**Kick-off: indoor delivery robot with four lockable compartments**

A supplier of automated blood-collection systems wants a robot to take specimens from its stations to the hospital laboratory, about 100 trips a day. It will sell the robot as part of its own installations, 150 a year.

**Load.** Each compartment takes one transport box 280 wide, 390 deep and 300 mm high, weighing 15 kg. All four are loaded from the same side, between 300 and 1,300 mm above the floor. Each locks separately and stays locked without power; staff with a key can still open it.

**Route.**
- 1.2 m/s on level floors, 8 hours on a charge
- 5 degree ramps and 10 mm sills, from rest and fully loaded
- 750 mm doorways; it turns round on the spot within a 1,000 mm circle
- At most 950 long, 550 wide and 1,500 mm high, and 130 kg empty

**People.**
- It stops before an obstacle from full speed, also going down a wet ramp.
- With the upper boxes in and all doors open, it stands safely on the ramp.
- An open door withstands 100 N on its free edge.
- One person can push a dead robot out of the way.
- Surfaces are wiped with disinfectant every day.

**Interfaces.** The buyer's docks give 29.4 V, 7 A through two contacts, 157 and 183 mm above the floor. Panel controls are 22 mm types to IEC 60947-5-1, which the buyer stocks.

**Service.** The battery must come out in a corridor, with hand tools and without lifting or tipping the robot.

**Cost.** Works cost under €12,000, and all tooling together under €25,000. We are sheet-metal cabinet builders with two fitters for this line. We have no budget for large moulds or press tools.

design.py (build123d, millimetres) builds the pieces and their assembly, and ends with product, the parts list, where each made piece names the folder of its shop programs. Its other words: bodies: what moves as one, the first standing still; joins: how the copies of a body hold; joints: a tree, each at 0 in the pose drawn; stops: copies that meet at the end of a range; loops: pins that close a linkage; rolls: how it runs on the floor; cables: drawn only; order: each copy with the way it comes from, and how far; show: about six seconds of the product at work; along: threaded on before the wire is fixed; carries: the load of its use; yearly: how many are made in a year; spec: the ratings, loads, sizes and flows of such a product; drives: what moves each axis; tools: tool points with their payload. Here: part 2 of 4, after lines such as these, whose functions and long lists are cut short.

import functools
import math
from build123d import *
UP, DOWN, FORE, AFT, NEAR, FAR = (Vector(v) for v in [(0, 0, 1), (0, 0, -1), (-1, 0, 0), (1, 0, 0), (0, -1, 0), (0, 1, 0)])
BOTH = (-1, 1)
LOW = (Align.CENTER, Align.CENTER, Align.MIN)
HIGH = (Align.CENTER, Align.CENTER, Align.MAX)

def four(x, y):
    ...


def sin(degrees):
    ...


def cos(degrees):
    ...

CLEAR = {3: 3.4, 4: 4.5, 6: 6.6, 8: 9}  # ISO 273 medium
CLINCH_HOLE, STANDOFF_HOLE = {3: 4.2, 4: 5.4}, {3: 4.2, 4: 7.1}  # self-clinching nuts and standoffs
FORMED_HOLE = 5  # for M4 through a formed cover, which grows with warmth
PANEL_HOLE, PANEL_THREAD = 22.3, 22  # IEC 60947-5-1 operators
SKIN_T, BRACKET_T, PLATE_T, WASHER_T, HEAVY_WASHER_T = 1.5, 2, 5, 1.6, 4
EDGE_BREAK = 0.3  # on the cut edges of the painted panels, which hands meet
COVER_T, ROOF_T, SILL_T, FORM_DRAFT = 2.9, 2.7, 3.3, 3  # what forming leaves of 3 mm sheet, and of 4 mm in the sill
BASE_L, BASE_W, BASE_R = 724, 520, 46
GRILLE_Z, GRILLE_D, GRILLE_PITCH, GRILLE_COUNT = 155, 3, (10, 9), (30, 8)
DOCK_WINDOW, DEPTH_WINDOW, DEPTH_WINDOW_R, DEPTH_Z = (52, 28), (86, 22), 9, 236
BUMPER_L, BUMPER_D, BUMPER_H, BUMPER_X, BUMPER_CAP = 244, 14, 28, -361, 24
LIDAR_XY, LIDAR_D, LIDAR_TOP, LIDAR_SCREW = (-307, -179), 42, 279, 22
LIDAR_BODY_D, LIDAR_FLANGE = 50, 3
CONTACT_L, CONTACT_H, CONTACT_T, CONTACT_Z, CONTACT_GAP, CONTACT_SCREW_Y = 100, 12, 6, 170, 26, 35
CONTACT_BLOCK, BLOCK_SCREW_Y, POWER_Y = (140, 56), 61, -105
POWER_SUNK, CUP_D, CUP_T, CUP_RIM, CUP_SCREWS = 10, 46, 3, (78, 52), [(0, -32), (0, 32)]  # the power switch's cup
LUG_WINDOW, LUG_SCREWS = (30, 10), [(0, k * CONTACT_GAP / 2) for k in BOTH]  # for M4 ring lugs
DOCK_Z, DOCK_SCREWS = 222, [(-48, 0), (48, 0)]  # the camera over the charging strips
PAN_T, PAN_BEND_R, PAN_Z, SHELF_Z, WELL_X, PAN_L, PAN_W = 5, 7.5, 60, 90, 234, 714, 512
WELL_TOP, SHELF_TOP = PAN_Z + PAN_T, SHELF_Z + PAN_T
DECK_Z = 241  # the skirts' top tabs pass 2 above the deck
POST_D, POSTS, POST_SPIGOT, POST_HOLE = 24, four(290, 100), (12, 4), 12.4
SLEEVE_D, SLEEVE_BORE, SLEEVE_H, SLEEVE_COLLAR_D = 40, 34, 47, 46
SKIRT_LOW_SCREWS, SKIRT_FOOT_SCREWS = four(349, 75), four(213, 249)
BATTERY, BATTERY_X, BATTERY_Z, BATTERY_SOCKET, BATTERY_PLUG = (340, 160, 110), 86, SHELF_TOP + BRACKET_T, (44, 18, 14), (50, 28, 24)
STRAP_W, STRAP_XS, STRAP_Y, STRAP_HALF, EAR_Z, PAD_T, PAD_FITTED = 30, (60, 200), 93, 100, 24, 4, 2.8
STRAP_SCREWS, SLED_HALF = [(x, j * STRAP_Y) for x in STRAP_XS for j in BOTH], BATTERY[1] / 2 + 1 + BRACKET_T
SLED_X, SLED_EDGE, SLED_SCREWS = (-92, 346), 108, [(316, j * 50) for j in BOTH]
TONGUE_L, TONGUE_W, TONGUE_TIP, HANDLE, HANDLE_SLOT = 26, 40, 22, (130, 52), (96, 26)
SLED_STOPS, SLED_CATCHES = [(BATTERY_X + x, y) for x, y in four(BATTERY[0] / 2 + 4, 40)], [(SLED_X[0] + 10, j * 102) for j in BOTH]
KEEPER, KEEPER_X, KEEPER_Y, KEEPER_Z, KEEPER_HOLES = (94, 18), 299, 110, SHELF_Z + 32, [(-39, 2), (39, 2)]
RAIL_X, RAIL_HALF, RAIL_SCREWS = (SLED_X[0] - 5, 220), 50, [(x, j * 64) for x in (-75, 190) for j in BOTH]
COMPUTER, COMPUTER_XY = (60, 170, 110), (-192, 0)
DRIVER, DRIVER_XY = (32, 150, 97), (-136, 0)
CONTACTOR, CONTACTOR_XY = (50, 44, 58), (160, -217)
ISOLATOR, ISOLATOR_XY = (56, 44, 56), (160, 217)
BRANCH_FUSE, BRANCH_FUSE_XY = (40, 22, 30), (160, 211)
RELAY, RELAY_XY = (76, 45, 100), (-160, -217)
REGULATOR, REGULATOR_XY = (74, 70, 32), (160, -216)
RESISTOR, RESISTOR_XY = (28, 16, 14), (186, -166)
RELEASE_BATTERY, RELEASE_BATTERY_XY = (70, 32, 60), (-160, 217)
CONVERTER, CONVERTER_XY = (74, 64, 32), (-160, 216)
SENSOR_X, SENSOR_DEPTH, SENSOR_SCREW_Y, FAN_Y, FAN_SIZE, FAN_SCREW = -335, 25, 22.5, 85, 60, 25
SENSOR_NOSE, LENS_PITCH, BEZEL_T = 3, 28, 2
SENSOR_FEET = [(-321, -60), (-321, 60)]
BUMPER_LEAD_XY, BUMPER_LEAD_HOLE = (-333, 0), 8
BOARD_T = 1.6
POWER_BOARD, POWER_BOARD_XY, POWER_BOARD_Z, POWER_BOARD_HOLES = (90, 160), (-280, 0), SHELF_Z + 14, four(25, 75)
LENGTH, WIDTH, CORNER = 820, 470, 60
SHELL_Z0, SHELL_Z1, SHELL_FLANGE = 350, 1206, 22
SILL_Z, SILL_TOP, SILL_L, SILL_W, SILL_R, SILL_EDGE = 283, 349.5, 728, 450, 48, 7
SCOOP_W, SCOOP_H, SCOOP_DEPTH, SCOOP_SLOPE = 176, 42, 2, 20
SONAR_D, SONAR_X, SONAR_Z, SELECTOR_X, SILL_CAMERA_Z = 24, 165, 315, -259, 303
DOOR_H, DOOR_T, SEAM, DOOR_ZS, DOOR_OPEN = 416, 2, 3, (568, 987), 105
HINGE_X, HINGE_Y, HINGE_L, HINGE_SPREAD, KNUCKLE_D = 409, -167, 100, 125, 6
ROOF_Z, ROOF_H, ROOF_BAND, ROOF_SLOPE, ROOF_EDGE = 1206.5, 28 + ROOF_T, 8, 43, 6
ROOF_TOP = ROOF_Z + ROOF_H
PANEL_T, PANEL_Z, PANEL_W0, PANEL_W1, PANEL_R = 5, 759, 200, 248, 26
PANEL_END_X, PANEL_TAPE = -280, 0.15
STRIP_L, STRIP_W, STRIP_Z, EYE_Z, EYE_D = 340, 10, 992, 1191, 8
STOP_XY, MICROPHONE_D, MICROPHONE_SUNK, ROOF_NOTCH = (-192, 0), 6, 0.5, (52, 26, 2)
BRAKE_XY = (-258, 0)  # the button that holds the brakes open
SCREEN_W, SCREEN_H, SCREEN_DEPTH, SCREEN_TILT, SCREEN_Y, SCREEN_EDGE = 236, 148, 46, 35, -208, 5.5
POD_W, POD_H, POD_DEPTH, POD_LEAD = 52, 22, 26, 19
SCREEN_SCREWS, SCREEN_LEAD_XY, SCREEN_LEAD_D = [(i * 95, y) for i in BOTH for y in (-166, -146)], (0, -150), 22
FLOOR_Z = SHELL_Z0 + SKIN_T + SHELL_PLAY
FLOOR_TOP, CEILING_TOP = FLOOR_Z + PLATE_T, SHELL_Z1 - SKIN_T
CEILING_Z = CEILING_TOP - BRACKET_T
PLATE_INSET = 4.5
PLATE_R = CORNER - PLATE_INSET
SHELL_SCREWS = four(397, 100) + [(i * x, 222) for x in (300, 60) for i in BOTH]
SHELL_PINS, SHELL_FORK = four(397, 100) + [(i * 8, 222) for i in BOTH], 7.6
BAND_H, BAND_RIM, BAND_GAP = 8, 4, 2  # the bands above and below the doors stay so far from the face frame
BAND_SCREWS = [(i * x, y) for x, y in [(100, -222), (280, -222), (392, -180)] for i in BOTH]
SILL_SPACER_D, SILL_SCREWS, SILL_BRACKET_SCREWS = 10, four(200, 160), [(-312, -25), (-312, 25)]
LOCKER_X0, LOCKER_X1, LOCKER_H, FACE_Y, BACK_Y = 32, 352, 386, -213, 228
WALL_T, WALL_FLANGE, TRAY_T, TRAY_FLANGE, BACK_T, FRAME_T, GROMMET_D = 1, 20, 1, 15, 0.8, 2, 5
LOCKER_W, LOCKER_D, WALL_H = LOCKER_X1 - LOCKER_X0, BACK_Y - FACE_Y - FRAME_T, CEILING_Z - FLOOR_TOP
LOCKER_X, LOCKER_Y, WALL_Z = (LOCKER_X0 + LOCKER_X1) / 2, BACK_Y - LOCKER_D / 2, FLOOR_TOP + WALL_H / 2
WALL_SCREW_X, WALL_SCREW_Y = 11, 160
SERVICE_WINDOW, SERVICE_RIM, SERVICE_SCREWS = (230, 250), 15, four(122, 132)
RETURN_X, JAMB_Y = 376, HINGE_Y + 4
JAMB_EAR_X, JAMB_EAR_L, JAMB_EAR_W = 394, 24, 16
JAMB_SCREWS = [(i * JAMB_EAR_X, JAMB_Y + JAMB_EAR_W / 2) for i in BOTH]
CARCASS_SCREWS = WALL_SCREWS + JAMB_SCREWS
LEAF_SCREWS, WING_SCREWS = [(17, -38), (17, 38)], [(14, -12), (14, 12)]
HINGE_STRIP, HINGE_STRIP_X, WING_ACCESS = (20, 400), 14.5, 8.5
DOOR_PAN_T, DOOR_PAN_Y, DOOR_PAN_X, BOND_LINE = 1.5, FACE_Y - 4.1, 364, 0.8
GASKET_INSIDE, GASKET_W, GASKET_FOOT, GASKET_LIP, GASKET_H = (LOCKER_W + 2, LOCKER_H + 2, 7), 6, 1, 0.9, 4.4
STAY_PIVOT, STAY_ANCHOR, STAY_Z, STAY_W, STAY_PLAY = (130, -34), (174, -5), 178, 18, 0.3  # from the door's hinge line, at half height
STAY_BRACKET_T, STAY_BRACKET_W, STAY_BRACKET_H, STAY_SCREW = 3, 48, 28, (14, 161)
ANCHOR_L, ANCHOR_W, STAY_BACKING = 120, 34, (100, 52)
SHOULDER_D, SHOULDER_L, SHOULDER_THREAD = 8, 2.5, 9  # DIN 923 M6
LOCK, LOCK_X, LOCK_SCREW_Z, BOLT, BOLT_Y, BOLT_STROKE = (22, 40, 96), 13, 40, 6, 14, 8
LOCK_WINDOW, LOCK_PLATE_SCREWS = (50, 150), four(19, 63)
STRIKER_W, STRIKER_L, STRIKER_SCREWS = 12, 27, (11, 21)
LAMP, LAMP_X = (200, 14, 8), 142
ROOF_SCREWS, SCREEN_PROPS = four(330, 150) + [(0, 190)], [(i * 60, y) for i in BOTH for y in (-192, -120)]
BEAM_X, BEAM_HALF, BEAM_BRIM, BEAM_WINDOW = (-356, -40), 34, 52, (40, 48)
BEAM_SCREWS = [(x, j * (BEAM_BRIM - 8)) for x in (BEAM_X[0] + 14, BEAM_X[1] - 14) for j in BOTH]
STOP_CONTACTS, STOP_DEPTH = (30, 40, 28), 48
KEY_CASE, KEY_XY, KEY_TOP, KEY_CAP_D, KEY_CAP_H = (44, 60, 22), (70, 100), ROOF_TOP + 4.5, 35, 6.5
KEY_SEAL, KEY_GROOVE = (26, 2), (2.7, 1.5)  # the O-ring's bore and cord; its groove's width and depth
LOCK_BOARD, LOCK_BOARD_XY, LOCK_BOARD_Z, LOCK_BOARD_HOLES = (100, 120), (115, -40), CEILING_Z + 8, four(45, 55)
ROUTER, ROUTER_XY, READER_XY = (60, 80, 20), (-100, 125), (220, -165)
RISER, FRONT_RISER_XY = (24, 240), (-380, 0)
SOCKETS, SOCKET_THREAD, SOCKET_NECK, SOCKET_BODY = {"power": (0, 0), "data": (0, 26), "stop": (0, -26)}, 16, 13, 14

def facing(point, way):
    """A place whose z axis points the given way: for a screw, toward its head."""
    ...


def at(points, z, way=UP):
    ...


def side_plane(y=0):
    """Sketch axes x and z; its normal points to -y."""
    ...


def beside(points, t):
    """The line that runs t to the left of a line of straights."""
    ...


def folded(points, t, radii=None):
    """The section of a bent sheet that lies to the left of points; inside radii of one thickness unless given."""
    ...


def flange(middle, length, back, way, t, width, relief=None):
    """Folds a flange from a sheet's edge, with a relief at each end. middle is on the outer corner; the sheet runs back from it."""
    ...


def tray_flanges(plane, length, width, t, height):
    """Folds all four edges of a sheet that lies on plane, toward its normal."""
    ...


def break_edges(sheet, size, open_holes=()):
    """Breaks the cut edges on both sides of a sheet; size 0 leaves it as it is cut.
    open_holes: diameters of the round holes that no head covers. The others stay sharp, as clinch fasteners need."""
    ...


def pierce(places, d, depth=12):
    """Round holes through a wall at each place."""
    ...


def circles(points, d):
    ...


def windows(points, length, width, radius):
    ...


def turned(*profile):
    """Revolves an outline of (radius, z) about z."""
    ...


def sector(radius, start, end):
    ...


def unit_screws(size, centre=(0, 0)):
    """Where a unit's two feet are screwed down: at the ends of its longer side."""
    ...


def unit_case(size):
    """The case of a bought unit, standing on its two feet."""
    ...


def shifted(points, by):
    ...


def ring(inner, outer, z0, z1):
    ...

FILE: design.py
def make_bumper():
    """A bought safety edge on its rail, between two end caps. The scanners' fields stop the robot; this feels only what lies too low for them. Its origin is under the skirt's flange."""
    with BuildPart() as bumper:
        with BuildSketch():
            SlotOverall(BUMPER_L, BUMPER_D, rotation=90)
        extrude(amount=-BUMPER_H)
        fillet(bumper.edges().group_by(Axis.Z)[0], 5)
        with Locations((-BUMPER_D / 2, 0, 0)):
            Box(6, BUMPER_L - 2 * BUMPER_CAP, 8, align=HIGH, mode=Mode.SUBTRACT)
            with GridLocations(0, BUMPER_L - 2 * BUMPER_CAP, 1, 2):
                Box(6, 2, BUMPER_H, align=HIGH, mode=Mode.SUBTRACT)
        with BuildSketch():
            Rectangle(32, 170, align=(Align.MIN, Align.CENTER))
            circles([(x - BUMPER_X, y) for x, y in SKIRT_LOW_SCREWS[:2]], CLEAR[4])
        extrude(amount=-4.5)
        with Locations(*[(x - BUMPER_X, y, -4.5) for x, y in SKIRT_LOW_SCREWS[:2]]):
            Cylinder(4.5, BUMPER_H, align=HIGH, mode=Mode.SUBTRACT)
    return bumper.part


def make_dock_bracket():
    """A hat section, its origin on the rear camera's back, that holds the camera in its window"""
    t, half, brim, depth = SKIN_T, 34, DOCK_SCREWS[1][0] + 9, SENSOR_X + BASE_L / 2 - SKIN_T
    with BuildPart() as bracket:
        extrude(Plane.XZ * folded([(brim, depth), (half, depth), (half, 0), (-half, 0), (-half, depth), (-brim, depth)], t), amount=12, both=True)
        pierce(at(CAMERA_SCREWS, 0), CLEAR[3], 2)
        pierce(at([(0, 0)], 0), 12, 2)
        pierce(at(DOCK_SCREWS, depth), CLINCH_HOLE[4], 2)
    return bracket.part


def make_contact_block():
    with BuildPart() as block:
        with BuildSketch():
            RectangleRounded(*CONTACT_BLOCK, 8)
            circles(four(CONTACT_SCREW_Y, CONTACT_GAP / 2) + [(i * BLOCK_SCREW_Y, 0) for i in BOTH], CLEAR[4])
            windows(LUG_SCREWS, *LUG_WINDOW, 3)
        extrude(amount=PLATE_T)
    return block.part


def make_charging_contact():
    """The middle screw clamps the lead's lug straight on the brass, through a window in the block"""
    with BuildPart() as contact:
        with BuildSketch():
            SlotOverall(CONTACT_L, CONTACT_H)
            circles([(i * CONTACT_SCREW_Y, 0) for i in (-1, 0, 1)], 4)
        extrude(amount=CONTACT_T)
    return contact.part


# ---- Electrics in the base

BATTERY_FACE = Location(Plane(origin=(BATTERY[0] / 2, 0, 78), x_dir=FAR, z_dir=AFT))


def plug_nose():
    """The outline of the battery's socket; one cut corner keys the plug."""
    with BuildSketch() as nose:
        Rectangle(*BATTERY_SOCKET[:2])
        chamfer(nose.vertices().group_by(Axis.X)[0].sort_by(Axis.Y)[0], 6)
    return nose.sketch


def make_battery():
    """A closed pack: power and data leave by one shrouded socket that faces the rear."""
    with BuildPart() as battery:
        Box(*BATTERY, align=LOW)
        fillet(battery.edges(), 5)
        extrude(BATTERY_FACE * plug_nose(), amount=BATTERY_SOCKET[2], dir=FORE, mode=Mode.SUBTRACT)
    return battery.part


def make_battery_plug():
    with BuildPart() as plug:
        add(block(*BATTERY_PLUG))
        extrude(plug_nose(), amount=BATTERY_SOCKET[2] - 0.5, dir=DOWN)
    return plug.part


def make_sled_rail():
    """A hat section in the well, level with the rear shelf. The slot in its upturned end holds the sled's tongue down."""
    rise, brim = SHELF_TOP - WELL_TOP - BRACKET_T, RAIL_SCREWS[-1][1] + 10
    with BuildPart() as rail:
        section = folded([(-brim, 0), (-RAIL_HALF, 0), (-RAIL_HALF, rise), (RAIL_HALF, rise), (RAIL_HALF, 0), (brim, 0)], BRACKET_T)
        extrude(Plane.YZ.offset(RAIL_X[0]) * section, amount=RAIL_X[1] - RAIL_X[0], dir=AFT)
        flange((RAIL_X[0], 0, rise), TONGUE_W + 30, AFT, UP, BRACKET_T, 16)
        with Locations((RAIL_X[0], 0, rise)):
            Box(10, TONGUE_W + 1, 2 * BRACKET_T + 0.6, align=LOW, mode=Mode.SUBTRACT)
        pierce(at(RAIL_SCREWS, 0), CLEAR[4], 3)
    return rail.part


def make_battery_sled():
    """Draws out 330 to the rear, until two cap screws meet the keepers; with those undone through the hatches it comes right out.
    Four welded pins stop the battery at its ends."""
    t, y = BRACKET_T, SLED_HALF
    with BuildPart() as sled:
        section = folded([(-SLED_EDGE, EAR_Z), (-y, EAR_Z), (-y, 0), (y, 0), (y, EAR_Z), (SLED_EDGE, EAR_Z)], t)
        extrude(Plane.YZ.offset(SLED_X[0]) * section, amount=SLED_X[1] - SLED_X[0], dir=AFT)
        chamfer([e for e in sled.edges().filter_by(Axis.Z).group_by(Axis.X)[0] if abs(e.center().Y) > SLED_EDGE - 1], 3)
        with BuildSketch():
            half = [(SLED_X[0], TONGUE_W / 2), (SLED_X[0] - 8, TONGUE_W / 2), (SLED_X[0] - TONGUE_L, TONGUE_TIP / 2)]
            Polygon(*half, *[(a, -b) for a, b in half[::-1]], align=None)
        extrude(amount=t)
        flange((SLED_X[1], 0, 0), HANDLE[0], FORE, UP, t, HANDLE[1])
        with BuildSketch(Plane.YZ.offset(SLED_X[1])):
            with Locations((0, HANDLE[1] / 2 + 2)):
                SlotOverall(*HANDLE_SLOT)
        extrude(amount=-t, mode=Mode.SUBTRACT)
        fillet(sled.edges().filter_by(Axis.X).group_by(Axis.Z)[-1], 10)
        pierce(at(SLED_SCREWS, 0), CLEAR[4], 3)
        pierce(at(STRAP_SCREWS + SLED_CATCHES, EAR_Z), CLINCH_HOLE[4], 3)
    return sled.part


def make_sled_keeper():
    """Holds the sled's flange down; the two standoffs under it guide the sled sideways."""
    with BuildPart() as keeper:
        with BuildSketch():
            RectangleRounded(*KEEPER, 2)
            circles(KEEPER_HOLES, CLEAR[4])
        extrude(amount=BRACKET_T)
    return keeper.part


def make_battery_stop():
    """Weld pin ISO 13918 UT 6 x 12."""
    with BuildPart() as pin:
        turned((0, 0), (3.75, 0), (3.75, 0.8), (3, 0.8), (3, 12), (0, 12))
    return pin.part


def make_battery_strap():
    t, y, z, end = BRACKET_T, SLED_HALF - BRACKET_T, BATTERY[2] + PAD_FITTED - EAR_Z, STRAP_HALF
    with BuildPart() as strap:
        extrude(Plane.YZ * folded([(-end, 0), (-y, 0), (-y, z), (y, z), (y, 0), (end, 0)], t), amount=STRAP_W / 2, both=True)
        pierce(at([(0, j * STRAP_Y) for j in BOTH], 0), CLEAR[4])
    return strap.part


def make_battery_pad():
    """Foam tape under a strap, squeezed by 30 percent."""
    return block(STRAP_W, BATTERY[1] - 20, PAD_T)


def sockets(points, z, size=(10, 14, 4)):
    with Locations(*at(points, z)):
        Box(*size, align=LOW)


def fins(size, count):
    """Cooling grooves in the two long faces of a unit."""
    with Locations((0, 0, size[2] / 2)), GridLocations(size[0], (size[1] - 20) / (count - 1), 2, count):
        Box(8, 5, size[2] - 20, mode=Mode.SUBTRACT)


COMPUTER_PORTS = [(x, y) for x in (-13, 13) for y in range(-70, 71, 20)]
DRIVER_PORTS = {name: 16 * k for k, name in enumerate(["left motor", "plus", "minus", "torque off", "release", "brakes", "logic", "bus", "right motor"], -4)}
RELAY_PORTS = {name: (14 * (k % 5 - 2), 14 * (k // 5 - 1)) for k, name in enumerate(
    ["bumper", "front lidar", "wheel speed", "rear lidar", "contactor", "supply", "brake feed", "computer", "selector", "torque off",
     "stop", "release battery", "brakes", "release"])}
STUD_X = 13


def make_computer():
    with BuildPart() as computer:
        unit_case(COMPUTER)
        fins(COMPUTER, 15)
        sockets(COMPUTER_PORTS, COMPUTER[2])
    return computer.part


def make_motor_driver():
    with BuildPart() as driver:
        unit_case(DRIVER)
        fins(DRIVER, 13)
        sockets([(0, y) for y in DRIVER_PORTS.values()], DRIVER[2], (16, 13, 4))
    return driver.part


def make_contactor():
    with BuildPart() as contactor:
        unit_case(CONTACTOR)
        sockets([(-STUD_X, 8), (STUD_X, 8), (0, -12)], CONTACTOR[2], (12, 12, 4))
    return contactor.part


def make_isolator():
    """Its handle faces the far hatch."""
    with BuildPart() as isolator:
        unit_case(ISOLATOR)
        sockets([(-STUD_X, 0), (STUD_X, 0)], ISOLATOR[2], (12, 24, 4))
        with Locations(facing((0, ISOLATOR[1] / 2, ISOLATOR[2] / 2), FAR)):
            Cylinder(20, 6, align=LOW)
            Box(38, 9, 16, align=LOW)
    return isolator.part


def make_branch_fuse():
    with BuildPart() as holder:
        unit_case(BRANCH_FUSE)
        sockets([(-STUD_X, 0), (STUD_X, 0)], BRANCH_FUSE[2])
    return holder.part


def make_safety_relay():
    with BuildPart() as relay:
        unit_case(RELAY)
        sockets(RELAY_PORTS.values(), RELAY[2], (10, 10, 4))
    return relay.part


def make_converter():
    with BuildPart() as converter:
        unit_case(CONVERTER)
        with Locations((0, 0, CONVERTER[2])), GridLocations(0, 8, 1, 7):
            Box(40, 4, 12, mode=Mode.SUBTRACT)
        sockets([(-28, 0), (28, 0)], CONVERTER[2])
    return converter.part


def make_regulator():
    with BuildPart() as regulator:
        unit_case(REGULATOR)
        with Locations((0, 0, REGULATOR[2])), GridLocations(0, 8, 1, 8):
            Box(40, 4, 12, mode=Mode.SUBTRACT)
        sockets([(-28, 0), (28, 0)], REGULATOR[2])
    return regulator.part


def make_precharge_resistor():
    with BuildPart() as resistor:
        unit_case(RESISTOR)
        sockets([(-9, 0), (9, 0)], RESISTOR[2], (4, 4, 4))
    return resistor.part


def make_release_battery():
    with BuildPart() as pack:
        unit_case(RELEASE_BATTERY)
        sockets([(-STUD_X, 0), (STUD_X, 0)], RELEASE_BATTERY[2])
    return pack.part


def board(size, holes):
    with BuildPart() as bare:
        with BuildSketch():
            Rectangle(*size)
            circles(holes, 3.2)
        extrude(amount=BOARD_T)
    return bare.part


def make_power_board():
    return board(POWER_BOARD, POWER_BOARD_HOLES)


CAMERA_SCREWS = [(-SENSOR_SCREW_Y, 0), (SENSOR_SCREW_Y, 0)]
FAN_SCREWS = four(FAN_SCREW, FAN_SCREW)


def make_sensor_bracket():
    """Holds both cameras, the fan and the speaker behind the front skirt."""
    t, half, shoulder, top = BRACKET_T, FAN_Y + 38, GRILLE_Z + 38, DEPTH_Z + 11
    with BuildPart() as bracket:
        with BuildSketch(Plane.YZ.offset(SENSOR_X)) as plate:
            Polygon((-half, SHELF_TOP), (half, SHELF_TOP), (half, shoulder), (36, shoulder), (36, top), (-36, top), (-36, shoulder),
                    (-half, shoulder), align=None)
            fillet([v for v in plate.vertices() if v.Y > SHELF_TOP], 4)
            for z in (GRILLE_Z, DEPTH_Z):
                circles(shifted(CAMERA_SCREWS, (0, z)), CLEAR[3])
                circles([(0, z)], 12)
            for j in BOTH:
                circles(shifted(FAN_SCREWS, (j * FAN_Y, GRILLE_Z)), CLEAR[3])
                circles([(j * FAN_Y, GRILLE_Z)], FAN_SIZE - 4)
            windows([(0, SHELF_TOP)], 40, 50, 4)  # the bumper's lead comes up here
        extrude(amount=t)
        for j in BOTH:
            flange((SENSOR_X, j * (half + 20) / 2, SHELF_TOP), half - 20, UP, AFT, t, 24)
        pierce(at(SENSOR_FEET, SHELF_TOP), CLEAR[4], 4)
    return bracket.part


def camera(window, radius, lenses):
    """A bought camera that looks along z from its back; its nose fills a window."""
    with BuildPart() as unit:
        with BuildSketch():
            RectangleRounded(window[0] + 4, window[1] + 3, radius + 1)
        extrude(amount=SENSOR_DEPTH)
        with BuildSketch(Plane.XY.offset(SENSOR_DEPTH)):
            RectangleRounded(window[0] - 1, window[1] - 1, radius)
        extrude(amount=SENSOR_NOSE)
        with Locations((0, 0, SENSOR_DEPTH + SENSOR_NOSE)), GridLocations(LENS_PITCH, 0, lenses, 1):
            Cylinder(4, 1, mode=Mode.SUBTRACT)
        if lenses % 2:
            with Locations((0, 0, SENSOR_DEPTH + SENSOR_NOSE - 0.5)):
                add(ring(6.5, 8, 0, 1), mode=Mode.SUBTRACT)
        pierce(at(CAMERA_SCREWS, 0), 3, 6)
    return unit.part


def make_depth_camera():
    return camera(DEPTH_WINDOW, DEPTH_WINDOW_R - 0.5, 3)


def make_dock_camera():
    return camera(DOCK_WINDOW, 2, 2)


def square_frame():
    with BuildSketch() as frame:
        RectangleRounded(FAN_SIZE, FAN_SIZE, 5)
        circles(FAN_SCREWS, 3)
    extrude(frame.sketch, amount=20)


def make_fan():
    with BuildPart() as fan:
        square_frame()
        Cylinder(FAN_SIZE / 2 - 2, 20, align=LOW, mode=Mode.SUBTRACT)
        Cylinder(12, 18, align=LOW)
        with Locations((0, 0, 1)), PolarLocations(20, 4):
            Box(18, 3, 2)
        with Locations((0, 0, 11)), PolarLocations(19, 7):
            Box(16, 14, 1, rotation=(45, 0, 0))
    return fan.part


def make_speaker():
    with BuildPart() as speaker:
        square_frame()
        with Locations((0, 0, 20)):
            Cone(8, FAN_SIZE / 2 - 4, 9, align=HIGH, mode=Mode.SUBTRACT)
    return speaker.part


def make_lidar():
    """Its flange is screwed under the deck, and its head looks along the waist."""
    with BuildPart() as lidar:
        with BuildSketch():
            RectangleRounded(56, 56, 6)
            circles(four(LIDAR_SCREW, LIDAR_SCREW), CLEAR[3])
        extrude(amount=-LIDAR_FLANGE)
        Cylinder(LIDAR_BODY_D / 2, 28, align=HIGH)
        Cylinder(LIDAR_D / 2, LIDAR_TOP - DECK_Z, align=LOW)
        fillet(lidar.edges().group_by(Axis.Z)[-1], 2)
    return lidar.part


def block(length, width, height):
    with BuildPart() as unit:
        with BuildSketch():
            RectangleRounded(length, width, 2)
        extrude(amount=height)
    return unit.part


def make_bar_lamp():
    return block(46, 16, 5)


def make_switch_cup():
    """Sinks the power switch into the rear skirt, so that its knob stays behind the face of the charging strips."""
    with BuildPart() as cup:
        with BuildSketch():
            SlotOverall(*CUP_RIM, rotation=90)
            circles(CUP_SCREWS, CLEAR[4])
        extrude(amount=CUP_T)
        Cylinder(CUP_D / 2, POWER_SUNK + CUP_T, align=HIGH)
        with Locations((0, 0, -POWER_SUNK)):
            Cylinder(CUP_D / 2 - CUP_T, 2 * POWER_SUNK, align=LOW, mode=Mode.SUBTRACT)
        pierce(at([(0, 0)], -POWER_SUNK), PANEL_HOLE)
    return cup.part


# ---- Sill

SILL_H = SILL_TOP - SILL_Z
END_SLOPE, SIDE_SLOPE, CORNER_SLOPE = (LENGTH - SILL_L) / 2 / SILL_H, (WIDTH - SILL_W) / 2 / SILL_H, (CORNER - SILL_R) / SILL_H


def sill_outline(z, wall=0):
    """Length, width and corner radius at z above the sill's underside."""
    return (SILL_L + 2 * (END_SLOPE * z - wall * math.hypot(1, END_SLOPE)), SILL_W + 2 * (SIDE_SLOPE * z - wall * math.hypot(1, SIDE_SLOPE)),
            SILL_R + CORNER_SLOPE * z - 1.2 * wall)


def on_sill(z, angle, along=0):
    """A place on the sill's wall that faces outward at angle from +x; on a flat wall it lies at along."""
    def spot(height):
        length, width, radius = sill_outline(height)
        c, s = round(cos(angle), 9), round(sin(angle), 9)
        return Vector(math.copysign(length / 2 - radius, c) + radius * c if c else along, math.copysign(width / 2 - radius, s) + radius * s if s else along, height)
    level = Vector(-sin(angle), cos(angle), 0)
    return Location(Plane(origin=spot(z - SILL_Z), x_dir=level, z_dir=level.cross(spot(1) - spot(0))))


SONARS = [on_sill(SONAR_Z, *p) for p in [(225,), (270, -SONAR_X), (270, SONAR_X), (315,), (45,), (90, SONAR_X), (90, -SONAR_X), (135,)]]
SELECTOR = on_sill(SONAR_Z, 270, SELECTOR_X)
SILL_WINDOW = on_sill(SILL_CAMERA_Z, 180) * Pos(0, 0, -SCOOP_DEPTH)
LENSES = [Pos(k * LENS_PITCH, 0) for k in (-1, 0, 1)]
SILL_HOLES = [(at(POSTS, 0, DOWN), POST_D + 2), (at([(0, 0)], 0, DOWN), SLEEVE_D + 1), (at(SILL_SCREWS + SILL_BRACKET_SCREWS, 0, DOWN), FORMED_HOLE),
              (SONARS, SONAR_D), ([SELECTOR], PANEL_HOLE), ([SILL_WINDOW * lens for lens in LENSES], 17)]


def sill_form(wall=0, top=SILL_H):
    with BuildPart() as form:
        for z in (wall, top):
            with BuildSketch(Plane.XY.offset(z)):
                RectangleRounded(*sill_outline(z, wall))
        loft(ruled=True)
        fillet(form.edges().group_by(Axis.Z)[0], SILL_EDGE - 0.8 * wall)
        grow = wall * math.tan(math.radians(SCOOP_SLOPE / 2))
        for rise in (0, SCOOP_DEPTH + 0.5):  # the shallow scoop round the camera
            spread = grow + rise / math.tan(math.radians(SCOOP_SLOPE))
            with BuildSketch(Plane(SILL_WINDOW * Pos(0, SCOOP_H / 2 - DEPTH_WINDOW[1] / 2 - 2, rise - wall))):
                Trapezoid(SCOOP_W + 3.4 * spread, SCOOP_H + 2 * spread, 60, rotation=180)
        loft(ruled=True, mode=Mode.SUBTRACT)
    return form.part


def make_sill():
    with BuildPart() as sill:
        add(sill_form())
        add(sill_form(SILL_T, SILL_H + 1), mode=Mode.SUBTRACT)
        for places, d in SILL_HOLES:
            pierce(places, d, 8)
    return sill.part


def make_camera_bezel():
    with BuildPart() as bezel:
        with BuildSketch():
            RectangleRounded(*DEPTH_WINDOW, DEPTH_WINDOW_R)
            circles(LENSES, 14)
        extrude(amount=BEZEL_T)
    return bezel.part


SILL_CAMERA = SILL_WINDOW * Pos(0, 0, -SENSOR_DEPTH - SENSOR_NOSE - SILL_T - 0.5)


def make_camera_bracket():
    """Tilts the sill's camera toward the floor; drawn where it stands in the sill."""
    back = Plane(SILL_CAMERA)
    top, knee = back.origin + back.y_dir * 12, back.origin - back.y_dir * ((back.origin.Z - SILL_T) / back.y_dir.Z)
    with BuildPart() as bracket:
        section = folded([(top.X, top.Z), (knee.X, SILL_T), (SILL_BRACKET_SCREWS[0][0] + 12, SILL_T)], BRACKET_T)
        extrude(Plane.XZ * section, amount=36, both=True)
        pierce([SILL_CAMERA * Pos(p) for p in CAMERA_SCREWS], CLEAR[3], 3)
        pierce([SILL_CAMERA], 12, 3)
        pierce(at(SILL_BRACKET_SCREWS, SILL_T), CLINCH_HOLE[4], 3)
    return bracket.part


SONAR_L = 20


def make_sonar():
    r = SONAR_D / 2 - 0.1
    with BuildPart() as sonar:
        turned((0, 0), (7, 0), (7, -0.8), (8.5, -0.8), (8.5, 0), (r - 0.8, 0), (r, -0.8), (r, -14), (6, -14), (6, -SONAR_L), (0, -SONAR_L))
    return sonar.part


OPERATOR_L, OPERATOR_THREAD_L, STOP_STROKE = 26, 18, 4
CLIP_Z, CLIP_BARB, CLIP_ARM = 23, 0.5, (1.5, 6, 14)


def operator(collar, room):
    """The body of a 22 mm panel switch, with a chamber that keeps its stem."""
    with BuildPart() as body:
        r = PANEL_THREAD / 2
        turned((0, -OPERATOR_L), (r, -OPERATOR_L), (r, 0), (15, 0), (15, 3), (12, 3.5), (12, collar), (5.05, collar), (5.05, -4), (7.1, -4),
               (7.1, -7 - room), (0, -7 - room))
    return body.part


def stem(top):
    turned((0, -7), (7, -7), (7, -4), (5, -4), (5, top), (0, top))


def make_stop_switch():
    with BuildPart() as switch:
        add(operator(20, STOP_STROKE))
        add(ring(PANEL_THREAD / 2 - CLIP_BARB - 0.1, PANEL_THREAD / 2, -CLIP_Z, 3 - CLIP_Z), mode=Mode.SUBTRACT)
    return switch.part


def make_stop_button():
    with BuildPart() as button:
        stem(26)
        turned((0, 26), (12, 26), (15.5, 35), (15.5, 41), (13, 43), (0, 43))
        with Locations((0, 0, 40)), PolarLocations(18.5, 6):
            Cylinder(4.5, 12, mode=Mode.SUBTRACT)
    return button.part


def make_stop_contacts():
    """Two arms clip into a groove of the stop's barrel, behind its nut."""
    (t, width, length), r, top, catch = CLIP_ARM, PANEL_THREAD / 2, STOP_CONTACTS[2], STOP_DEPTH - CLIP_Z + 0.05
    with BuildPart() as contacts:
        add(block(*STOP_CONTACTS))
        with Locations((0, 0, top)):
            Cylinder(r + 0.1, top + OPERATOR_L - STOP_DEPTH, align=HIGH, mode=Mode.SUBTRACT)
            Box(STOP_CONTACTS[0], width + 2, length, align=HIGH, mode=Mode.SUBTRACT)
        with BuildSketch(Plane.XZ):
            Polygon((r, top - length), (r + t, top - length), (r + t, top), (r, top), (r - CLIP_BARB, catch + 1), (r - CLIP_BARB, catch), (r, catch), align=None)
            mirror(about=Plane.YZ)
        extrude(amount=width / 2, both=True)
    return contacts.part


def make_brake_switch():
    return operator(6, STOP_STROKE)


def make_brake_button():
    """Springs back when let go, and the brakes close."""
    with BuildPart() as button:
        stem(10.5)
        turned((0, 10.5), (11.5, 10.5), (11.5, 15), (10.5, 16), (0, 16))
    return button.part


def make_selector_switch():
    with BuildPart() as switch:
        add(operator(4, 0.05))
        extrude(Pos(0, 0, -7) * sector(9, 0, 120), amount=3, dir=UP, mode=Mode.SUBTRACT)
    return switch.part


def make_selector_knob():
    with BuildPart() as knob:
        stem(4.1)
        extrude(Pos(0, 0, -6.9) * sector(8.9, 0, 30), amount=2.8, dir=UP)
        turned((0, 4.1), (16.5, 4.1), (16.5, 10), (14.5, 13), (0, 13))
        with BuildSketch(Plane.XY.offset(13)):
            SlotOverall(28, 8, rotation=135)
        extrude(amount=5)
    return knob.part


def make_panel_nut(thread=PANEL_THREAD, flats=27):
    with BuildPart() as nut:
        with BuildSketch():
            RegularPolygon(flats / 2, 6, major_radius=False)
            circles([(0, 0)], thread)
        extrude(amount=4)
    return nut.part


# ---- Cabinet

def cabinet_plan():
    RectangleRounded(LENGTH - 2 * PLATE_INSET, WIDTH - 2 * PLATE_INSET, PLATE_R)
    circles(CARCASS_SCREWS, CLEAR[4])


def make_cabinet_floor():
    with BuildPart() as floor:
        with BuildSketch():
            cabinet_plan()
            windows([(-150, 0), (150, 0)], 180, 230, 20)  # hand holes into the sill
            circles(SOCKETS.values(), SOCKET_THREAD + 0.3)
            circles(POSTS, POST_HOLE)
            circles(SILL_SCREWS, CLEAR[4])
            circles(SHELL_PINS + BAND_SCREWS, 4)
        extrude(amount=PLATE_T)
    return floor.part


def make_trunk_socket():
    """The cabinet's leads end in three of these, each with its own coding; the base's leads plug in from below."""
    r = SOCKET_THREAD / 2
    with BuildPart() as socket:
        turned((0, -3), (6, -3), (6, -SOCKET_NECK), (r - 0.5, -SOCKET_NECK), (r, 0.5 - SOCKET_NECK), (r, 0), (10, 0), (10, 4), (7, 5), (7, SOCKET_BODY),
               (0, SOCKET_BODY))
    return socket.part


CEILING_FEET = unit_screws(ROUTER, ROUTER_XY) + unit_screws(KEY_CASE, KEY_XY)


def make_ceiling():
    with BuildPart() as ceiling:
        with BuildSketch():
            cabinet_plan()
            windows([(0, 0)], *RISER, 4)
            windows([STOP_XY], *BEAM_WINDOW, 4)
            windows([FRONT_RISER_XY], 20, 60, 9)
            circles(SHELL_SCREWS + BEAM_SCREWS + CEILING_FEET, CLINCH_HOLE[4])
            circles(BAND_SCREWS, CLEAR[4])
            circles(ROOF_SCREWS + SCREEN_PROPS, STANDOFF_HOLE[4])
            circles(shifted(LOCK_BOARD_HOLES, LOCK_BOARD_XY), STANDOFF_HOLE[3])
        extrude(amount=BRACKET_T)
    return ceiling.part


def make_stop_beam():
    """A hat section from wall to wall, close under the roof: it takes the blow on the stop button."""
    t, rise = SKIN_T, ROOF_TOP - ROOF_T - CEILING_TOP - SKIN_T
    with BuildPart() as beam:
        section = folded([(-BEAM_BRIM, 0), (-BEAM_HALF, 0), (-BEAM_HALF, rise), (BEAM_HALF, rise), (BEAM_HALF, 0), (BEAM_BRIM, 0)], t)
        extrude(Plane.YZ.offset(BEAM_X[0]) * section, amount=BEAM_X[1] - BEAM_X[0], dir=AFT)
        with BuildSketch(Plane.XY.offset(rise)):
            with Locations(STOP_XY, BRAKE_XY):
                RectangleRounded(*BEAM_WINDOW, 4)
        extrude(amount=t, mode=Mode.SUBTRACT)
        pierce(at(BEAM_SCREWS, 0), CLEAR[4], 2)
    return beam.part

WALL_NUTS = [facing((WALL_SCREW_X, j * WALL_SCREW_Y, k * (WALL_H / 2 - WALL_T)), DOWN * k) for k in BOTH for j in BOTH]
LAMP_ZS = [z + LOCKER_H / 2 - LAMP[2] / 2 for z in DOOR_ZS]
LAMP_HOLES = [facing((0, 0, z - WALL_Z), AFT) for z in LAMP_ZS]


def make_end_wall():
    """The locker's face is x = 0, and the flanges point away from it."""
    with BuildPart() as wall:
        with BuildSketch(Plane.YZ):
            Rectangle(LOCKER_D, WALL_H)
        extrude(amount=WALL_T)
        tray_flanges(Plane.YZ, LOCKER_D, WALL_H, WALL_T, WALL_FLANGE)
        pierce(WALL_NUTS, CLINCH_HOLE[4], 2)
    return wall.part


def lock_nuts(j):
    """Behind one upright flange of a divider wall."""
    return [facing((LOCKER_X0 - x, j * (LOCKER_D / 2 - WALL_T), z + dz - WALL_Z), NEAR * j) for z in DOOR_ZS for x, dz in LOCK_PLATE_SCREWS if x > 0]


def make_divider_wall():
    with BuildPart() as wall:
        add(make_end_wall())
        with Locations(*[(WALL_FLANGE, j * LOCKER_D / 2, z - WALL_Z) for j in BOTH for z in DOOR_ZS]):
            Box(2 * (WALL_FLANGE - 7), 4, LOCK[2] + 4, mode=Mode.SUBTRACT)
        pierce(LAMP_HOLES, GROMMET_D)
        pierce(lock_nuts(-1) + lock_nuts(1), CLINCH_HOLE[3], 2)
    return wall.part


def grommet(hole, wall, cable):
    r, bore, lip = hole / 2, cable / 2, 1.2
    with BuildPart() as bush:
        turned((bore, -lip), (r + lip, -lip), (r + lip, 0), (r, 0), (r, wall), (r + lip, wall), (r, wall + lip), (bore, wall + lip))
    return bush.part


def make_wall_grommet():
    return grommet(GROMMET_D, WALL_T, 2)


def make_pan_grommet():
    return grommet(BUMPER_LEAD_HOLE, PAN_T, 3)


def make_locker_tray():
    """A locker's floor or ceiling."""
    with BuildPart() as tray:
        Box(LOCKER_W, LOCKER_D, TRAY_T, align=LOW)
        tray_flanges(Plane.XY, LOCKER_W, LOCKER_D, TRAY_T, TRAY_FLANGE)
    return tray.part


def make_service_tray():
    """A lower locker's floor, with a hand hole to the cabinet's bolts and to the sill's sensors, selector and plugs."""
    with BuildPart() as tray:
        add(make_locker_tray())
        with BuildSketch():
            RectangleRounded(*SERVICE_WINDOW, SERVICE_RIM)
            with Locations(*SERVICE_SCREWS):
                Circle(CLINCH_HOLE[3] / 2)
        extrude(amount=TRAY_T, mode=Mode.SUBTRACT)
    return tray.part


def make_service_cover():
    with BuildPart() as cover:
        with BuildSketch():
            RectangleRounded(*(v + 2 * SERVICE_RIM for v in SERVICE_WINDOW), 8)
            circles(SERVICE_SCREWS, CLEAR[3])
        extrude(amount=SKIN_T)
    return cover.part


def make_back_wall():
    with BuildPart() as wall:
        with BuildSketch():
            RectangleRounded(2 * (LOCKER_X1 + WALL_FLANGE), WALL_H - 2, 2)
        extrude(amount=BACK_T)
    return wall.part


DOORS = [Pos(i * HINGE_X, HINGE_Y, z) * Rot(0, 90 + 90 * i, 0) for z in DOOR_ZS[::-1] for i in BOTH]
HINGES = [Pos(0, 0, k * HINGE_SPREAD) for k in BOTH]
LOCKS = [Pos(i * LOCK_X, FACE_Y + FRAME_T, z) for z in DOOR_ZS[::-1] for i in BOTH]


def on_hinges(points, y):
    """Screw places on both hinges of a door, heads toward the inside."""
    return [hinge * facing((x, y, z), FAR) for hinge in HINGES for x, z in points]


def make_face_frame():
    """Four openings; its edges step back to the jambs that carry the hinges.
    Ears tie each jamb to floor and ceiling, which take the hinges' thrust when a door is pushed against its stay"""
    t, tip = FRAME_T, LENGTH / 2 - SKIN_T - 1
    half = [(RETURN_X, FACE_Y), (RETURN_X, JAMB_Y), (tip, JAMB_Y)]
    with BuildPart() as frame:
        section = folded([(-x, y) for x, y in half[::-1]] + half, t)
        extrude(Pos(0, 0, WALL_Z) * section, amount=WALL_H / 2 - 0.5, both=True)
        with BuildSketch(side_plane(FACE_Y)):
            with Locations(*[(i * LOCKER_X, z) for i in BOTH for z in DOOR_ZS]):
                RectangleRounded(LOCKER_W, LOCKER_H, 6)
            with Locations(*[(0, z) for z in DOOR_ZS]):
                RectangleRounded(*LOCK_WINDOW, 3)
        extrude(amount=-t, mode=Mode.SUBTRACT)
        for z, back in [(FLOOR_TOP, UP), (CEILING_Z, DOWN)]:
            for i in BOTH:
                flange((i * JAMB_EAR_X, JAMB_Y, z), JAMB_EAR_L, back, FAR, t, JAMB_EAR_W)
            pierce(at(JAMB_SCREWS, z), 4, 3)
        pierce([door * p for door in DOORS for p in on_hinges(LEAF_SCREWS, JAMB_Y - HINGE_Y)], CLEAR[4], 3)
        pierce([door * p for door in DOORS for p in on_hinges(WING_SCREWS, JAMB_Y - HINGE_Y)], WING_ACCESS, 3)
    return frame.part


def make_lock_plate():
    """Carries a pair of locks and lies flush in the face frame. It comes out to the front, and shut doors cover its screws."""
    with BuildPart() as plate:
        with BuildSketch():
            RectangleRounded(*(v - 0.6 for v in LOCK_WINDOW), 3)
            windows([(i * LOCK_X, 0) for i in BOTH], STRIKER_W + 7, 60, 2)
            circles(four(LOCK_X, LOCK_SCREW_Z) + LOCK_PLATE_SCREWS, CLEAR[3])
        extrude(amount=FRAME_T)
    return plate.part


@functools.cache
def shell_blank():
    """Half of the cabinet's skin, drawn at the front. On the door side it ends at the hinges' seam.
    Forks in its lower flanges slide onto three screw heads, so it draws off once the roof and its top screws are out."""
    x, y, t, end = LENGTH / 2, WIDTH / 2, SKIN_T, -0.25
    with BuildPart() as shell:
        section = folded([(end, y), (-x, y), (-x, HINGE_Y + SEAM / 2)], t, [CORNER - t])
        extrude(Pos(0, 0, SHELL_Z0) * section, amount=SHELL_Z1 - SHELL_Z0, dir=UP)
        with BuildSketch(Plane.YZ):
            with Locations(*[(HINGE_Y, z + k * HINGE_SPREAD) for z in DOOR_ZS for k in BOTH]):
                Rectangle(KNUCKLE_D + 1, HINGE_L + 2)
        extrude(amount=-x, mode=Mode.SUBTRACT)
        run = x - CORNER - 5 + end
        for z, back in [(SHELL_Z0, UP), (SHELL_Z1, DOWN)]:
            flange((-x, 0, z), 300, back, AFT, t, SHELL_FLANGE)
            flange((end - run / 2, y, z), run, back, NEAR, t, SHELL_FLANGE)
        pierce(at([p for p in SHELL_SCREWS if p[0] < 0], SHELL_Z1), CLEAR[4] + 1, 2)
        with BuildSketch(Plane.XY.offset(SHELL_Z0)):
            for px, py in [p for p in SHELL_PINS if p[0] < 0]:
                with Locations((px - SHELL_FORK / 2 - 1, py)):
                    RectangleRounded(30, SHELL_FORK, 3, align=(Align.MIN, Align.CENTER))
                with Locations((SHELL_FLANGE - x if px < SHELL_FLANGE - x else end, py)):
                    RegularPolygon(SHELL_FORK / 2 + 1.5, 4)
        extrude(amount=t, mode=Mode.SUBTRACT)
    return shell.part


BAND_END = HINGE_Y + SEAM / 2 - 0.3
LOWER_LIP, UPPER_LIP = FLOOR_Z - SHELL_Z0, CEILING_Z - SHELL_Z1 + BAND_H


def band_blank():
    """A solid strip along the door side and round both corners. Its butt seams with the shells carry on the hinges' seams"""
    with BuildPart() as blank:
        with BuildSketch():
            RectangleRounded(LENGTH, WIDTH, CORNER)
            RectangleRounded(2 * (RETURN_X + BAND_GAP), 2 * (BAND_GAP - FACE_Y), 5, mode=Mode.SUBTRACT)
            with Locations((0, BAND_END)):
                Rectangle(LENGTH, WIDTH, align=(Align.CENTER, Align.MIN), mode=Mode.SUBTRACT)
        extrude(amount=BAND_H)
    return blank.part


def band(lip, hole, edge_break=EDGE_BREAK):
    """Its lip is screwed under a plate, whose edge its rim hides."""
    with BuildPart() as strip:
        add(band_blank())
        with BuildSketch(Plane.XY.offset(lip)):
            RectangleRounded(LENGTH - 2 * BAND_RIM, WIDTH - 2 * BAND_RIM, CORNER - BAND_RIM)
        extrude(amount=BAND_H, mode=Mode.SUBTRACT)
        if edge_break:
            levels = strip.edges().group_by(Axis.Z)
            chamfer(levels[0] + levels[-1], edge_break)
        pierce(at(BAND_SCREWS, 0), hole)
    return strip.part


def make_lower_band():
    return band(LOWER_LIP, CLEAR[4])


def make_upper_band():
    return band(UPPER_LIP, 4)


def make_rear_shell(edge_break=EDGE_BREAK):
    with BuildPart() as shell:
        add(mirror(shell_blank(), Plane.YZ, mode=Mode.PRIVATE))
        break_edges(shell, edge_break)
    return shell.part


def make_front_shell(edge_break=EDGE_BREAK):
    with BuildPart() as shell:
        add(shell_blank())
        with BuildSketch(Plane.YZ.offset(-LENGTH / 2)):
            with Locations((0, STRIP_Z)):
                SlotOverall(STRIP_L - 4, STRIP_W - 4, rotation=90)
            with Locations((0, EYE_Z)):
                Circle(EYE_D / 2 + 0.5)
        extrude(amount=SKIN_T, mode=Mode.SUBTRACT)
        break_edges(shell, edge_break)
    return shell.part


# ---- Doors: the origin is on the hinge line at half height, drawn as door 01

DOOR_FACE, DOOR_END, DOOR_EDGE = -WIDTH / 2 - HINGE_Y, HINGE_X - LENGTH / 2, HINGE_X - SEAM / 2
PAN_FACE = DOOR_PAN_Y - HINGE_Y
STRIKER = Pos(HINGE_X - LOCK_X, PAN_FACE, 0)
STAY_SCREWS = [facing((STAY_PIVOT[0] + i * STAY_SCREW[0], PAN_FACE, k * STAY_SCREW[1]), FAR) for k in BOTH for i in BOTH]  # the stay takes the upper pair


def make_door_skin(edge_break=EDGE_BREAK):
    t, start = DOOR_T, DOOR_END + CORNER + 5
    with BuildPart() as skin:
        section = folded([(25, -SEAM / 2), (DOOR_END, -SEAM / 2), (DOOR_END, DOOR_FACE), (DOOR_EDGE, DOOR_FACE)], t, [t, CORNER - t])
        extrude(section, amount=DOOR_H / 2, both=True)
        flange((DOOR_EDGE, DOOR_FACE, 0), DOOR_H - 5 * t, FORE, FAR, t, 17, 2.5 * t)
        for k in BOTH:
            run = DOOR_EDGE - 2.5 * t - start
            flange((start + run / 2, DOOR_FACE, k * DOOR_H / 2), run, DOWN * k, FAR, t, 17)
        with Locations(*HINGES):
            Box(KNUCKLE_D + 2, 2 * KNUCKLE_D, HINGE_L + 2, mode=Mode.SUBTRACT)
        pierce(on_hinges(WING_SCREWS, -SEAM / 2), CLEAR[4], 3)
        break_edges(skin, edge_break)
    return skin.part


def hinge_strip(holes, d):
    """Spreads the hinges' load over the door's whole height."""
    with BuildPart() as strip:
        with BuildSketch():
            with Locations((HINGE_STRIP_X, 0)):
                RectangleRounded(*HINGE_STRIP, 2)
            for k in BOTH:
                circles(shifted(WING_SCREWS, (0, k * HINGE_SPREAD)), d)
                if holes:
                    circles(shifted(holes, (0, k * HINGE_SPREAD)), CLEAR[4])
        extrude(amount=PLATE_T)
    return strip.part


def make_door_strip():
    return hinge_strip([], 4)


def make_jamb_strip():
    return hinge_strip(LEAF_SCREWS, WING_ACCESS)


def make_door_pan():
    """Pushed against the skin's upright flange; gap-filling glue takes up the bends' scatter above and below it."""
    x0, x1, height = HINGE_X - DOOR_PAN_X, DOOR_EDGE - DOOR_T - 0.1, DOOR_H - 2 * (DOOR_T + BOND_LINE)
    face = Plane(origin=((x0 + x1) / 2, PAN_FACE, 0), x_dir=AFT, z_dir=NEAR)
    with BuildPart() as pan:
        with BuildSketch(face):
            Rectangle(x1 - x0, height)
        extrude(amount=DOOR_PAN_T)
        tray_flanges(face, x1 - x0, height, DOOR_PAN_T, 14)
        pierce([STRIKER * facing((0, 0, z), FAR) for z in STRIKER_SCREWS], CLINCH_HOLE[3], 2)
        pierce(STAY_SCREWS, CLINCH_HOLE[4], 2)
    return pan.part


def make_door_gasket():
    """A bought lip seal, mitred into a frame. Its lip stands 5.5 high when free, and bends to the face frame with under 10 N in all."""
    def outline(out):
        return [v + k * out for v, k in zip(GASKET_INSIDE, (2, 2, 1))]

    with BuildPart() as gasket:
        for out, mode in [(GASKET_LIP * 1.4, Mode.ADD), (0, Mode.SUBTRACT)]:
            for z in (GASKET_FOOT, GASKET_H):
                with BuildSketch(Plane.XY.offset(z)):
                    RectangleRounded(*outline(out + z - GASKET_FOOT))
            loft(ruled=True, mode=mode)
        with BuildSketch():
            RectangleRounded(*outline(GASKET_W))
            windows([(0, 0)], *GASKET_INSIDE)
        extrude(amount=GASKET_FOOT)
    return gasket.part


STAY_SHUT = math.dist(STAY_PIVOT, STAY_ANCHOR)
STAY_OPEN = (Vector(STAY_PIVOT).rotate(Axis.Z, -DOOR_OPEN) - Vector(STAY_ANCHOR)).length


def make_stay_bar():
    """Swings on the door, and slides on a shoulder screw under the locker's ceiling until its slot ends. It then lies in line with the pull,
    78 from the hinge line: 100 N on the door's edge pulls it with 530 N, 28 MPa"""
    width = SHOULDER_D + STAY_PLAY
    with BuildPart() as bar:
        with BuildSketch():
            with Locations((-STAY_W / 2, 0)):
                SlotOverall(STAY_OPEN + STAY_W + 4, STAY_W, align=(Align.MIN, Align.CENTER))
            with Locations((STAY_OPEN + SHOULDER_D / 2, 0)):
                SlotOverall(STAY_OPEN - STAY_SHUT + width + 4, width, align=(Align.MAX, Align.CENTER), mode=Mode.SUBTRACT)
            circles([(0, 0)], width)
        extrude(amount=BRACKET_T)
    return bar.part


def make_stay_bracket():
    """On the door's pan. Its origin is where the shoulder screw seats"""
    t, back = STAY_BRACKET_T, PAN_FACE + STAY_BRACKET_T - STAY_PIVOT[1]
    with BuildPart() as bracket:
        extrude(Plane.YZ * folded([(back, -STAY_BRACKET_H), (back, 0), (10, 0)], t), amount=STAY_BRACKET_W / 2, both=True)
        fillet(bracket.edges().filter_by(Axis.Z).group_by(Axis.Y)[-1], 3)
        pierce(at([(0, 0)], 0), 6, 4)
        pierce([facing((i * STAY_SCREW[0], back, STAY_SCREW[1] - STAY_Z), FAR) for i in BOTH], CLEAR[4], 4)
    return bracket.part


def make_stay_backing():
    """Bonded inside the pan, close under its flange, to which it leads the stay's pull"""
    with BuildPart() as plate:
        with BuildSketch():
            with Locations((0, STAY_BACKING[1] / 4)):
                RectangleRounded(*STAY_BACKING, 4)
            circles([(i * STAY_SCREW[0], 0) for i in BOTH], 4)
        extrude(amount=PLATE_T)
    return plate.part


def make_stay_anchor():
    """A channel, stitch welded under the locker's ceiling along both legs. Its origin is where the shoulder screw seats"""
    half, rise = ANCHOR_W / 2, LOCKER_H / 2 - STAY_Z
    with BuildPart() as anchor:
        section = folded([(-half, rise), (-half, 0), (half, 0), (half, rise)], STAY_BRACKET_T)
        extrude(Plane.YZ * section, amount=ANCHOR_L / 2, both=True)
        pierce(at([(0, 0)], 0), 6, 4)
    return anchor.part


def make_striker():
    t, catch = BRACKET_T, FACE_Y + FRAME_T + BOLT_Y + BOLT / 2 + 0.2 - DOOR_PAN_Y
    with BuildPart() as striker:
        extrude(Plane.YZ * folded([(0, 27), (0, -t / 2), (STRIKER_L, -t / 2)], t), amount=STRIKER_W / 2, both=True)
        fillet(striker.edges().filter_by(Axis.Z).group_by(Axis.Y)[-1], 2)
        with Locations((0, catch - 4, 0)):
            Box(BOLT + 2, 8, 2 * t, mode=Mode.SUBTRACT)
        pierce([facing((0, 0, z), FAR) for z in STRIKER_SCREWS], CLEAR[3], 3)
    return striker.part


LEAF_T, BOLT_TIP = 5, -3.5


def make_hinge_leaf():
    """The fixed half of a bought flush hinge, with its pin."""
    r, gap = KNUCKLE_D / 2, HINGE_L / 4
    with BuildPart() as leaf:
        with BuildSketch(side_plane(JAMB_Y - HINGE_Y)):
            with Locations((1, 0)):
                Rectangle(27, HINGE_L, align=(Align.MIN, Align.CENTER))
            Rectangle(46, 2 * gap, mode=Mode.SUBTRACT)
            circles(LEAF_SCREWS, 4)
        extrude(amount=LEAF_T)
        with Locations(*[(0, 0, k * 1.5 * gap) for k in BOTH]):
            Cylinder(r, gap)
        Cylinder(r / 2, HINGE_L)
    return leaf.part


def make_hinge_wing():
    r, half = KNUCKLE_D / 2, HINGE_L / 4 - 0.1
    with BuildPart() as wing:
        with BuildSketch(Plane.XZ):
            Rectangle(22, 2 * half, align=(Align.MIN, Align.CENTER))
            circles(WING_SCREWS, CLEAR[4])
        extrude(amount=SEAM / 2, both=True)
        Cylinder(r, 2 * half)
        Cylinder(r / 2 + 0.04, 2 * half, mode=Mode.SUBTRACT)
    return wing.part


def make_lock_case():
    """A bought solenoid lock. Its ejector is drawn as part of the case; the lever by which a pull cable lifts the bolt is left out"""
    tip = DOOR_PAN_Y + STRIKER_L - FACE_Y - FRAME_T
    with BuildPart() as case:
        Box(*LOCK, align=(Align.CENTER, Align.MIN, Align.CENTER))
        Box(STRIKER_W + 7, 2 * (tip + 3), 5, mode=Mode.SUBTRACT)
        with Locations(facing((0, tip, 0), FAR)):
            Cylinder(2, 4, align=LOW)
        with Locations((0, BOLT_Y, BOLT_TIP)):
            Box(BOLT + 0.1, BOLT + 0.1, 30 + BOLT_STROKE, align=LOW, mode=Mode.SUBTRACT)
        pierce([facing((0, 0, k * LOCK_SCREW_Z), NEAR) for k in BOTH], 3, 7)
    return case.part


def make_lock_bolt():
    """Bevelled toward the door, so that a push shuts it."""
    with BuildPart() as bolt:
        with Locations((0, BOLT_Y, BOLT_TIP)):
            Box(BOLT, BOLT, 30, align=LOW)
        chamfer(bolt.edges().filter_by(Axis.X).group_by(Axis.Z)[0].sort_by(Axis.Y)[0], BOLT - 0.5)
    return bolt.part


KEY_H, KEY_SHOULDER = KEY_TOP - CEILING_TOP, ROOF_TOP - ROOF_T - CEILING_TOP


def make_key_release():
    """Bought: a quarter turn of the key pulls four cables, one to each lock, and needs no power. Its shoulder backs the roof, and its threaded neck fills the hole"""
    with BuildPart() as case:
        unit_case(KEY_CASE)
        Cylinder(KEY_CAP_D / 2, KEY_SHOULDER, align=LOW)
        Cylinder(PANEL_THREAD / 2, KEY_H, align=LOW)
        chamfer(case.edges().group_by(Axis.Z)[-1], 0.5)
        with Locations((0, 0, 6)):
            Cylinder(6.05, KEY_H, align=LOW, mode=Mode.SUBTRACT)
        extrude(Pos(0, 0, 6) * sector(12, 0, 120), amount=4, dir=UP, mode=Mode.SUBTRACT)
    return case.part


def make_key_barrel():
    with BuildPart() as barrel:
        turned((0, 6.1), (6, 6.1), (6, KEY_H), (0, KEY_H))
        extrude(Pos(0, 0, 6.1) * sector(11.9, 0, 30), amount=3.8, dir=UP)
        with Locations((0, 0, KEY_H)):
            Box(2, 7, 16, align=HIGH, mode=Mode.SUBTRACT)
    return barrel.part


def make_key_cap():
    """Screws on by hand over the keyway, clamps the roof, and squeezes its O-ring on it by a quarter"""
    r, bore, room = KEY_CAP_D / 2, PANEL_THREAD / 2, KEY_TOP - ROOF_TOP + 0.5
    inner, (width, depth) = KEY_SEAL[0] / 2, KEY_GROOVE
    with BuildPart() as cap:
        turned((0, room), (bore, room), (bore, 0), (inner, 0), (inner, depth), (inner + width, depth), (inner + width, 0), (r, 0), (r, KEY_CAP_H - 1),
               (r - 1, KEY_CAP_H), (0, KEY_CAP_H))
    return cap.part


def make_key_seal():
    with BuildPart() as seal:
        Torus(sum(KEY_SEAL) / 2, KEY_SEAL[1] / 2)
    return seal.part


def make_locker_lamp():
    return block(*LAMP)


# ---- Roof, screen and front panel

ROOF_KNEE = ROOF_BAND * math.tan(math.radians(FORM_DRAFT))
ROOF_INSET = ROOF_KNEE + (ROOF_H - ROOF_BAND) * math.tan(math.radians(ROOF_SLOPE))
ROOF_PROFILE = [(0, 0), (ROOF_KNEE, ROOF_BAND), (ROOF_INSET, ROOF_H), (CORNER, ROOF_H)]
ROOF_FACE = Location(Plane(origin=(0, ROOF_KNEE - WIDTH / 2, ROOF_BAND), x_dir=AFT, z_dir=(0, -cos(ROOF_SLOPE), sin(ROOF_SLOPE))))
NOTCH_FOOT, NOTCH_SLOPE = 7, 24  # its foot lies so far up from the knee
MICROPHONE = ROOF_FACE * Pos(0, NOTCH_FOOT + MICROPHONE_D, -ROOF_NOTCH[2])
ROOF_HOLES = [(ROOF_SCREWS + SCREEN_SCREWS, FORMED_HOLE), ([STOP_XY, BRAKE_XY, KEY_XY], PANEL_HOLE), ([SCREEN_LEAD_XY], SCREEN_LEAD_D)]


def roof_form(wall=0, below=0):
    """The roof's outside, or with wall the room under it, carried on below the rim."""
    knee, top = beside(ROOF_PROFILE, -wall)[1:3]
    inset = knee.X - (knee.Y + below) * math.tan(math.radians(FORM_DRAFT))
    with BuildPart() as form:
        with BuildSketch(Plane.XY.offset(-below)):
            RectangleRounded(LENGTH - 2 * inset, WIDTH - 2 * inset, CORNER - inset)
        extrude(amount=knee.Y + below, taper=FORM_DRAFT)
        extrude(form.faces().sort_by(Axis.Z)[-1], amount=top.Y - knee.Y, taper=ROOF_SLOPE)
        levels = form.edges().group_by(Axis.Z)
        fillet(levels[2] + levels[-1], ROOF_EDGE - wall)
        width, height, depth = ROOF_NOTCH
        for rise in (0, depth + 0.5):  # the V-shaped notch under the screen
            spread = wall * math.tan(math.radians(NOTCH_SLOPE / 2)) + rise / math.tan(math.radians(NOTCH_SLOPE))
            with BuildSketch(Plane(ROOF_FACE * Pos(0, NOTCH_FOOT + height / 2 + 2, rise - depth - wall))):
                Trapezoid(width + 4 * spread, height + 4 + 2 * spread, 55, rotation=180)
        loft(ruled=True, mode=Mode.SUBTRACT)
    return form.part


def make_roof():
    with BuildPart() as roof:
        add(roof_form())
        add(roof_form(ROOF_T, 1), mode=Mode.SUBTRACT)
        for points, d in ROOF_HOLES:
            pierce(at(points, ROOF_H), d)
        pierce([MICROPHONE], MICROPHONE_D, 5)
    return roof.part


def make_front_panel():
    """Black acrylic, taped on the shell."""
    with BuildPart() as panel:
        with BuildSketch(Plane.YZ.offset(-LENGTH / 2)) as outline:
            Polygon(*[(j * w / 2, z) for j in BOTH for w, z in [(PANEL_W0, PANEL_Z), (PANEL_W1, SHELL_Z1)][::j]], align=None)
            fillet(outline.vertices().group_by(Axis.Y)[0], PANEL_R)
            with Locations((0, STRIP_Z)):
                SlotOverall(STRIP_L + 0.4, STRIP_W + 0.4, rotation=90, mode=Mode.SUBTRACT)
            circles([(0, EYE_Z)], EYE_D + 1)
        extrude(amount=-PANEL_T)
    return panel.part


def make_roof_panel():
    """The black panel's upper end, bent hot and taped on the roof, so that the roof lifts off."""
    x, top, knee = -LENGTH / 2, ROOF_TOP + PANEL_TAPE, ROOF_Z + ROOF_BAND + 2 * PANEL_TAPE
    line = [(x, ROOF_Z), (x, knee), (x + (top - knee) * math.tan(math.radians(ROOF_SLOPE)), top), (PANEL_END_X, top)]
    with BuildPart() as panel:
        extrude(Plane.XZ * folded(line, PANEL_T), amount=PANEL_W1 / 2, both=True)
        fillet(panel.edges().filter_by(Axis.Z).group_by(Axis.X)[-1], PANEL_R)
    return panel.part


def make_strip_diffuser():
    with BuildPart() as diffuser:
        with BuildSketch():
            SlotOverall(STRIP_L, STRIP_W)
        extrude(amount=PANEL_T)
    return diffuser.part


def make_strip_lamp():
    return block(STRIP_L + 6, 18, 8)


def make_eye_camera():
    with BuildPart() as eye:
        Box(16, 16, 10, align=HIGH)
        Cylinder(EYE_D / 2, SKIN_T + PANEL_T - 1, align=LOW)
    return eye.part


SCREEN = Pos(0, SCREEN_Y, 0) * Rot(SCREEN_TILT, 0, 0)  # the lower edge of the housing's rim, on the roof
SCREEN_EYE, GLASS = Pos(0, SCREEN_H + 12, 0), (SCREEN_W - 1, SCREEN_H - 3, 2)
GLASS_Y = SCREEN_H - 0.5 - GLASS[1] / 2
POD_LEAD_HOLE = facing((0, SCREEN_H - 1, -POD_LEAD), FAR)
ON_ROOF = SCREEN.inverse()
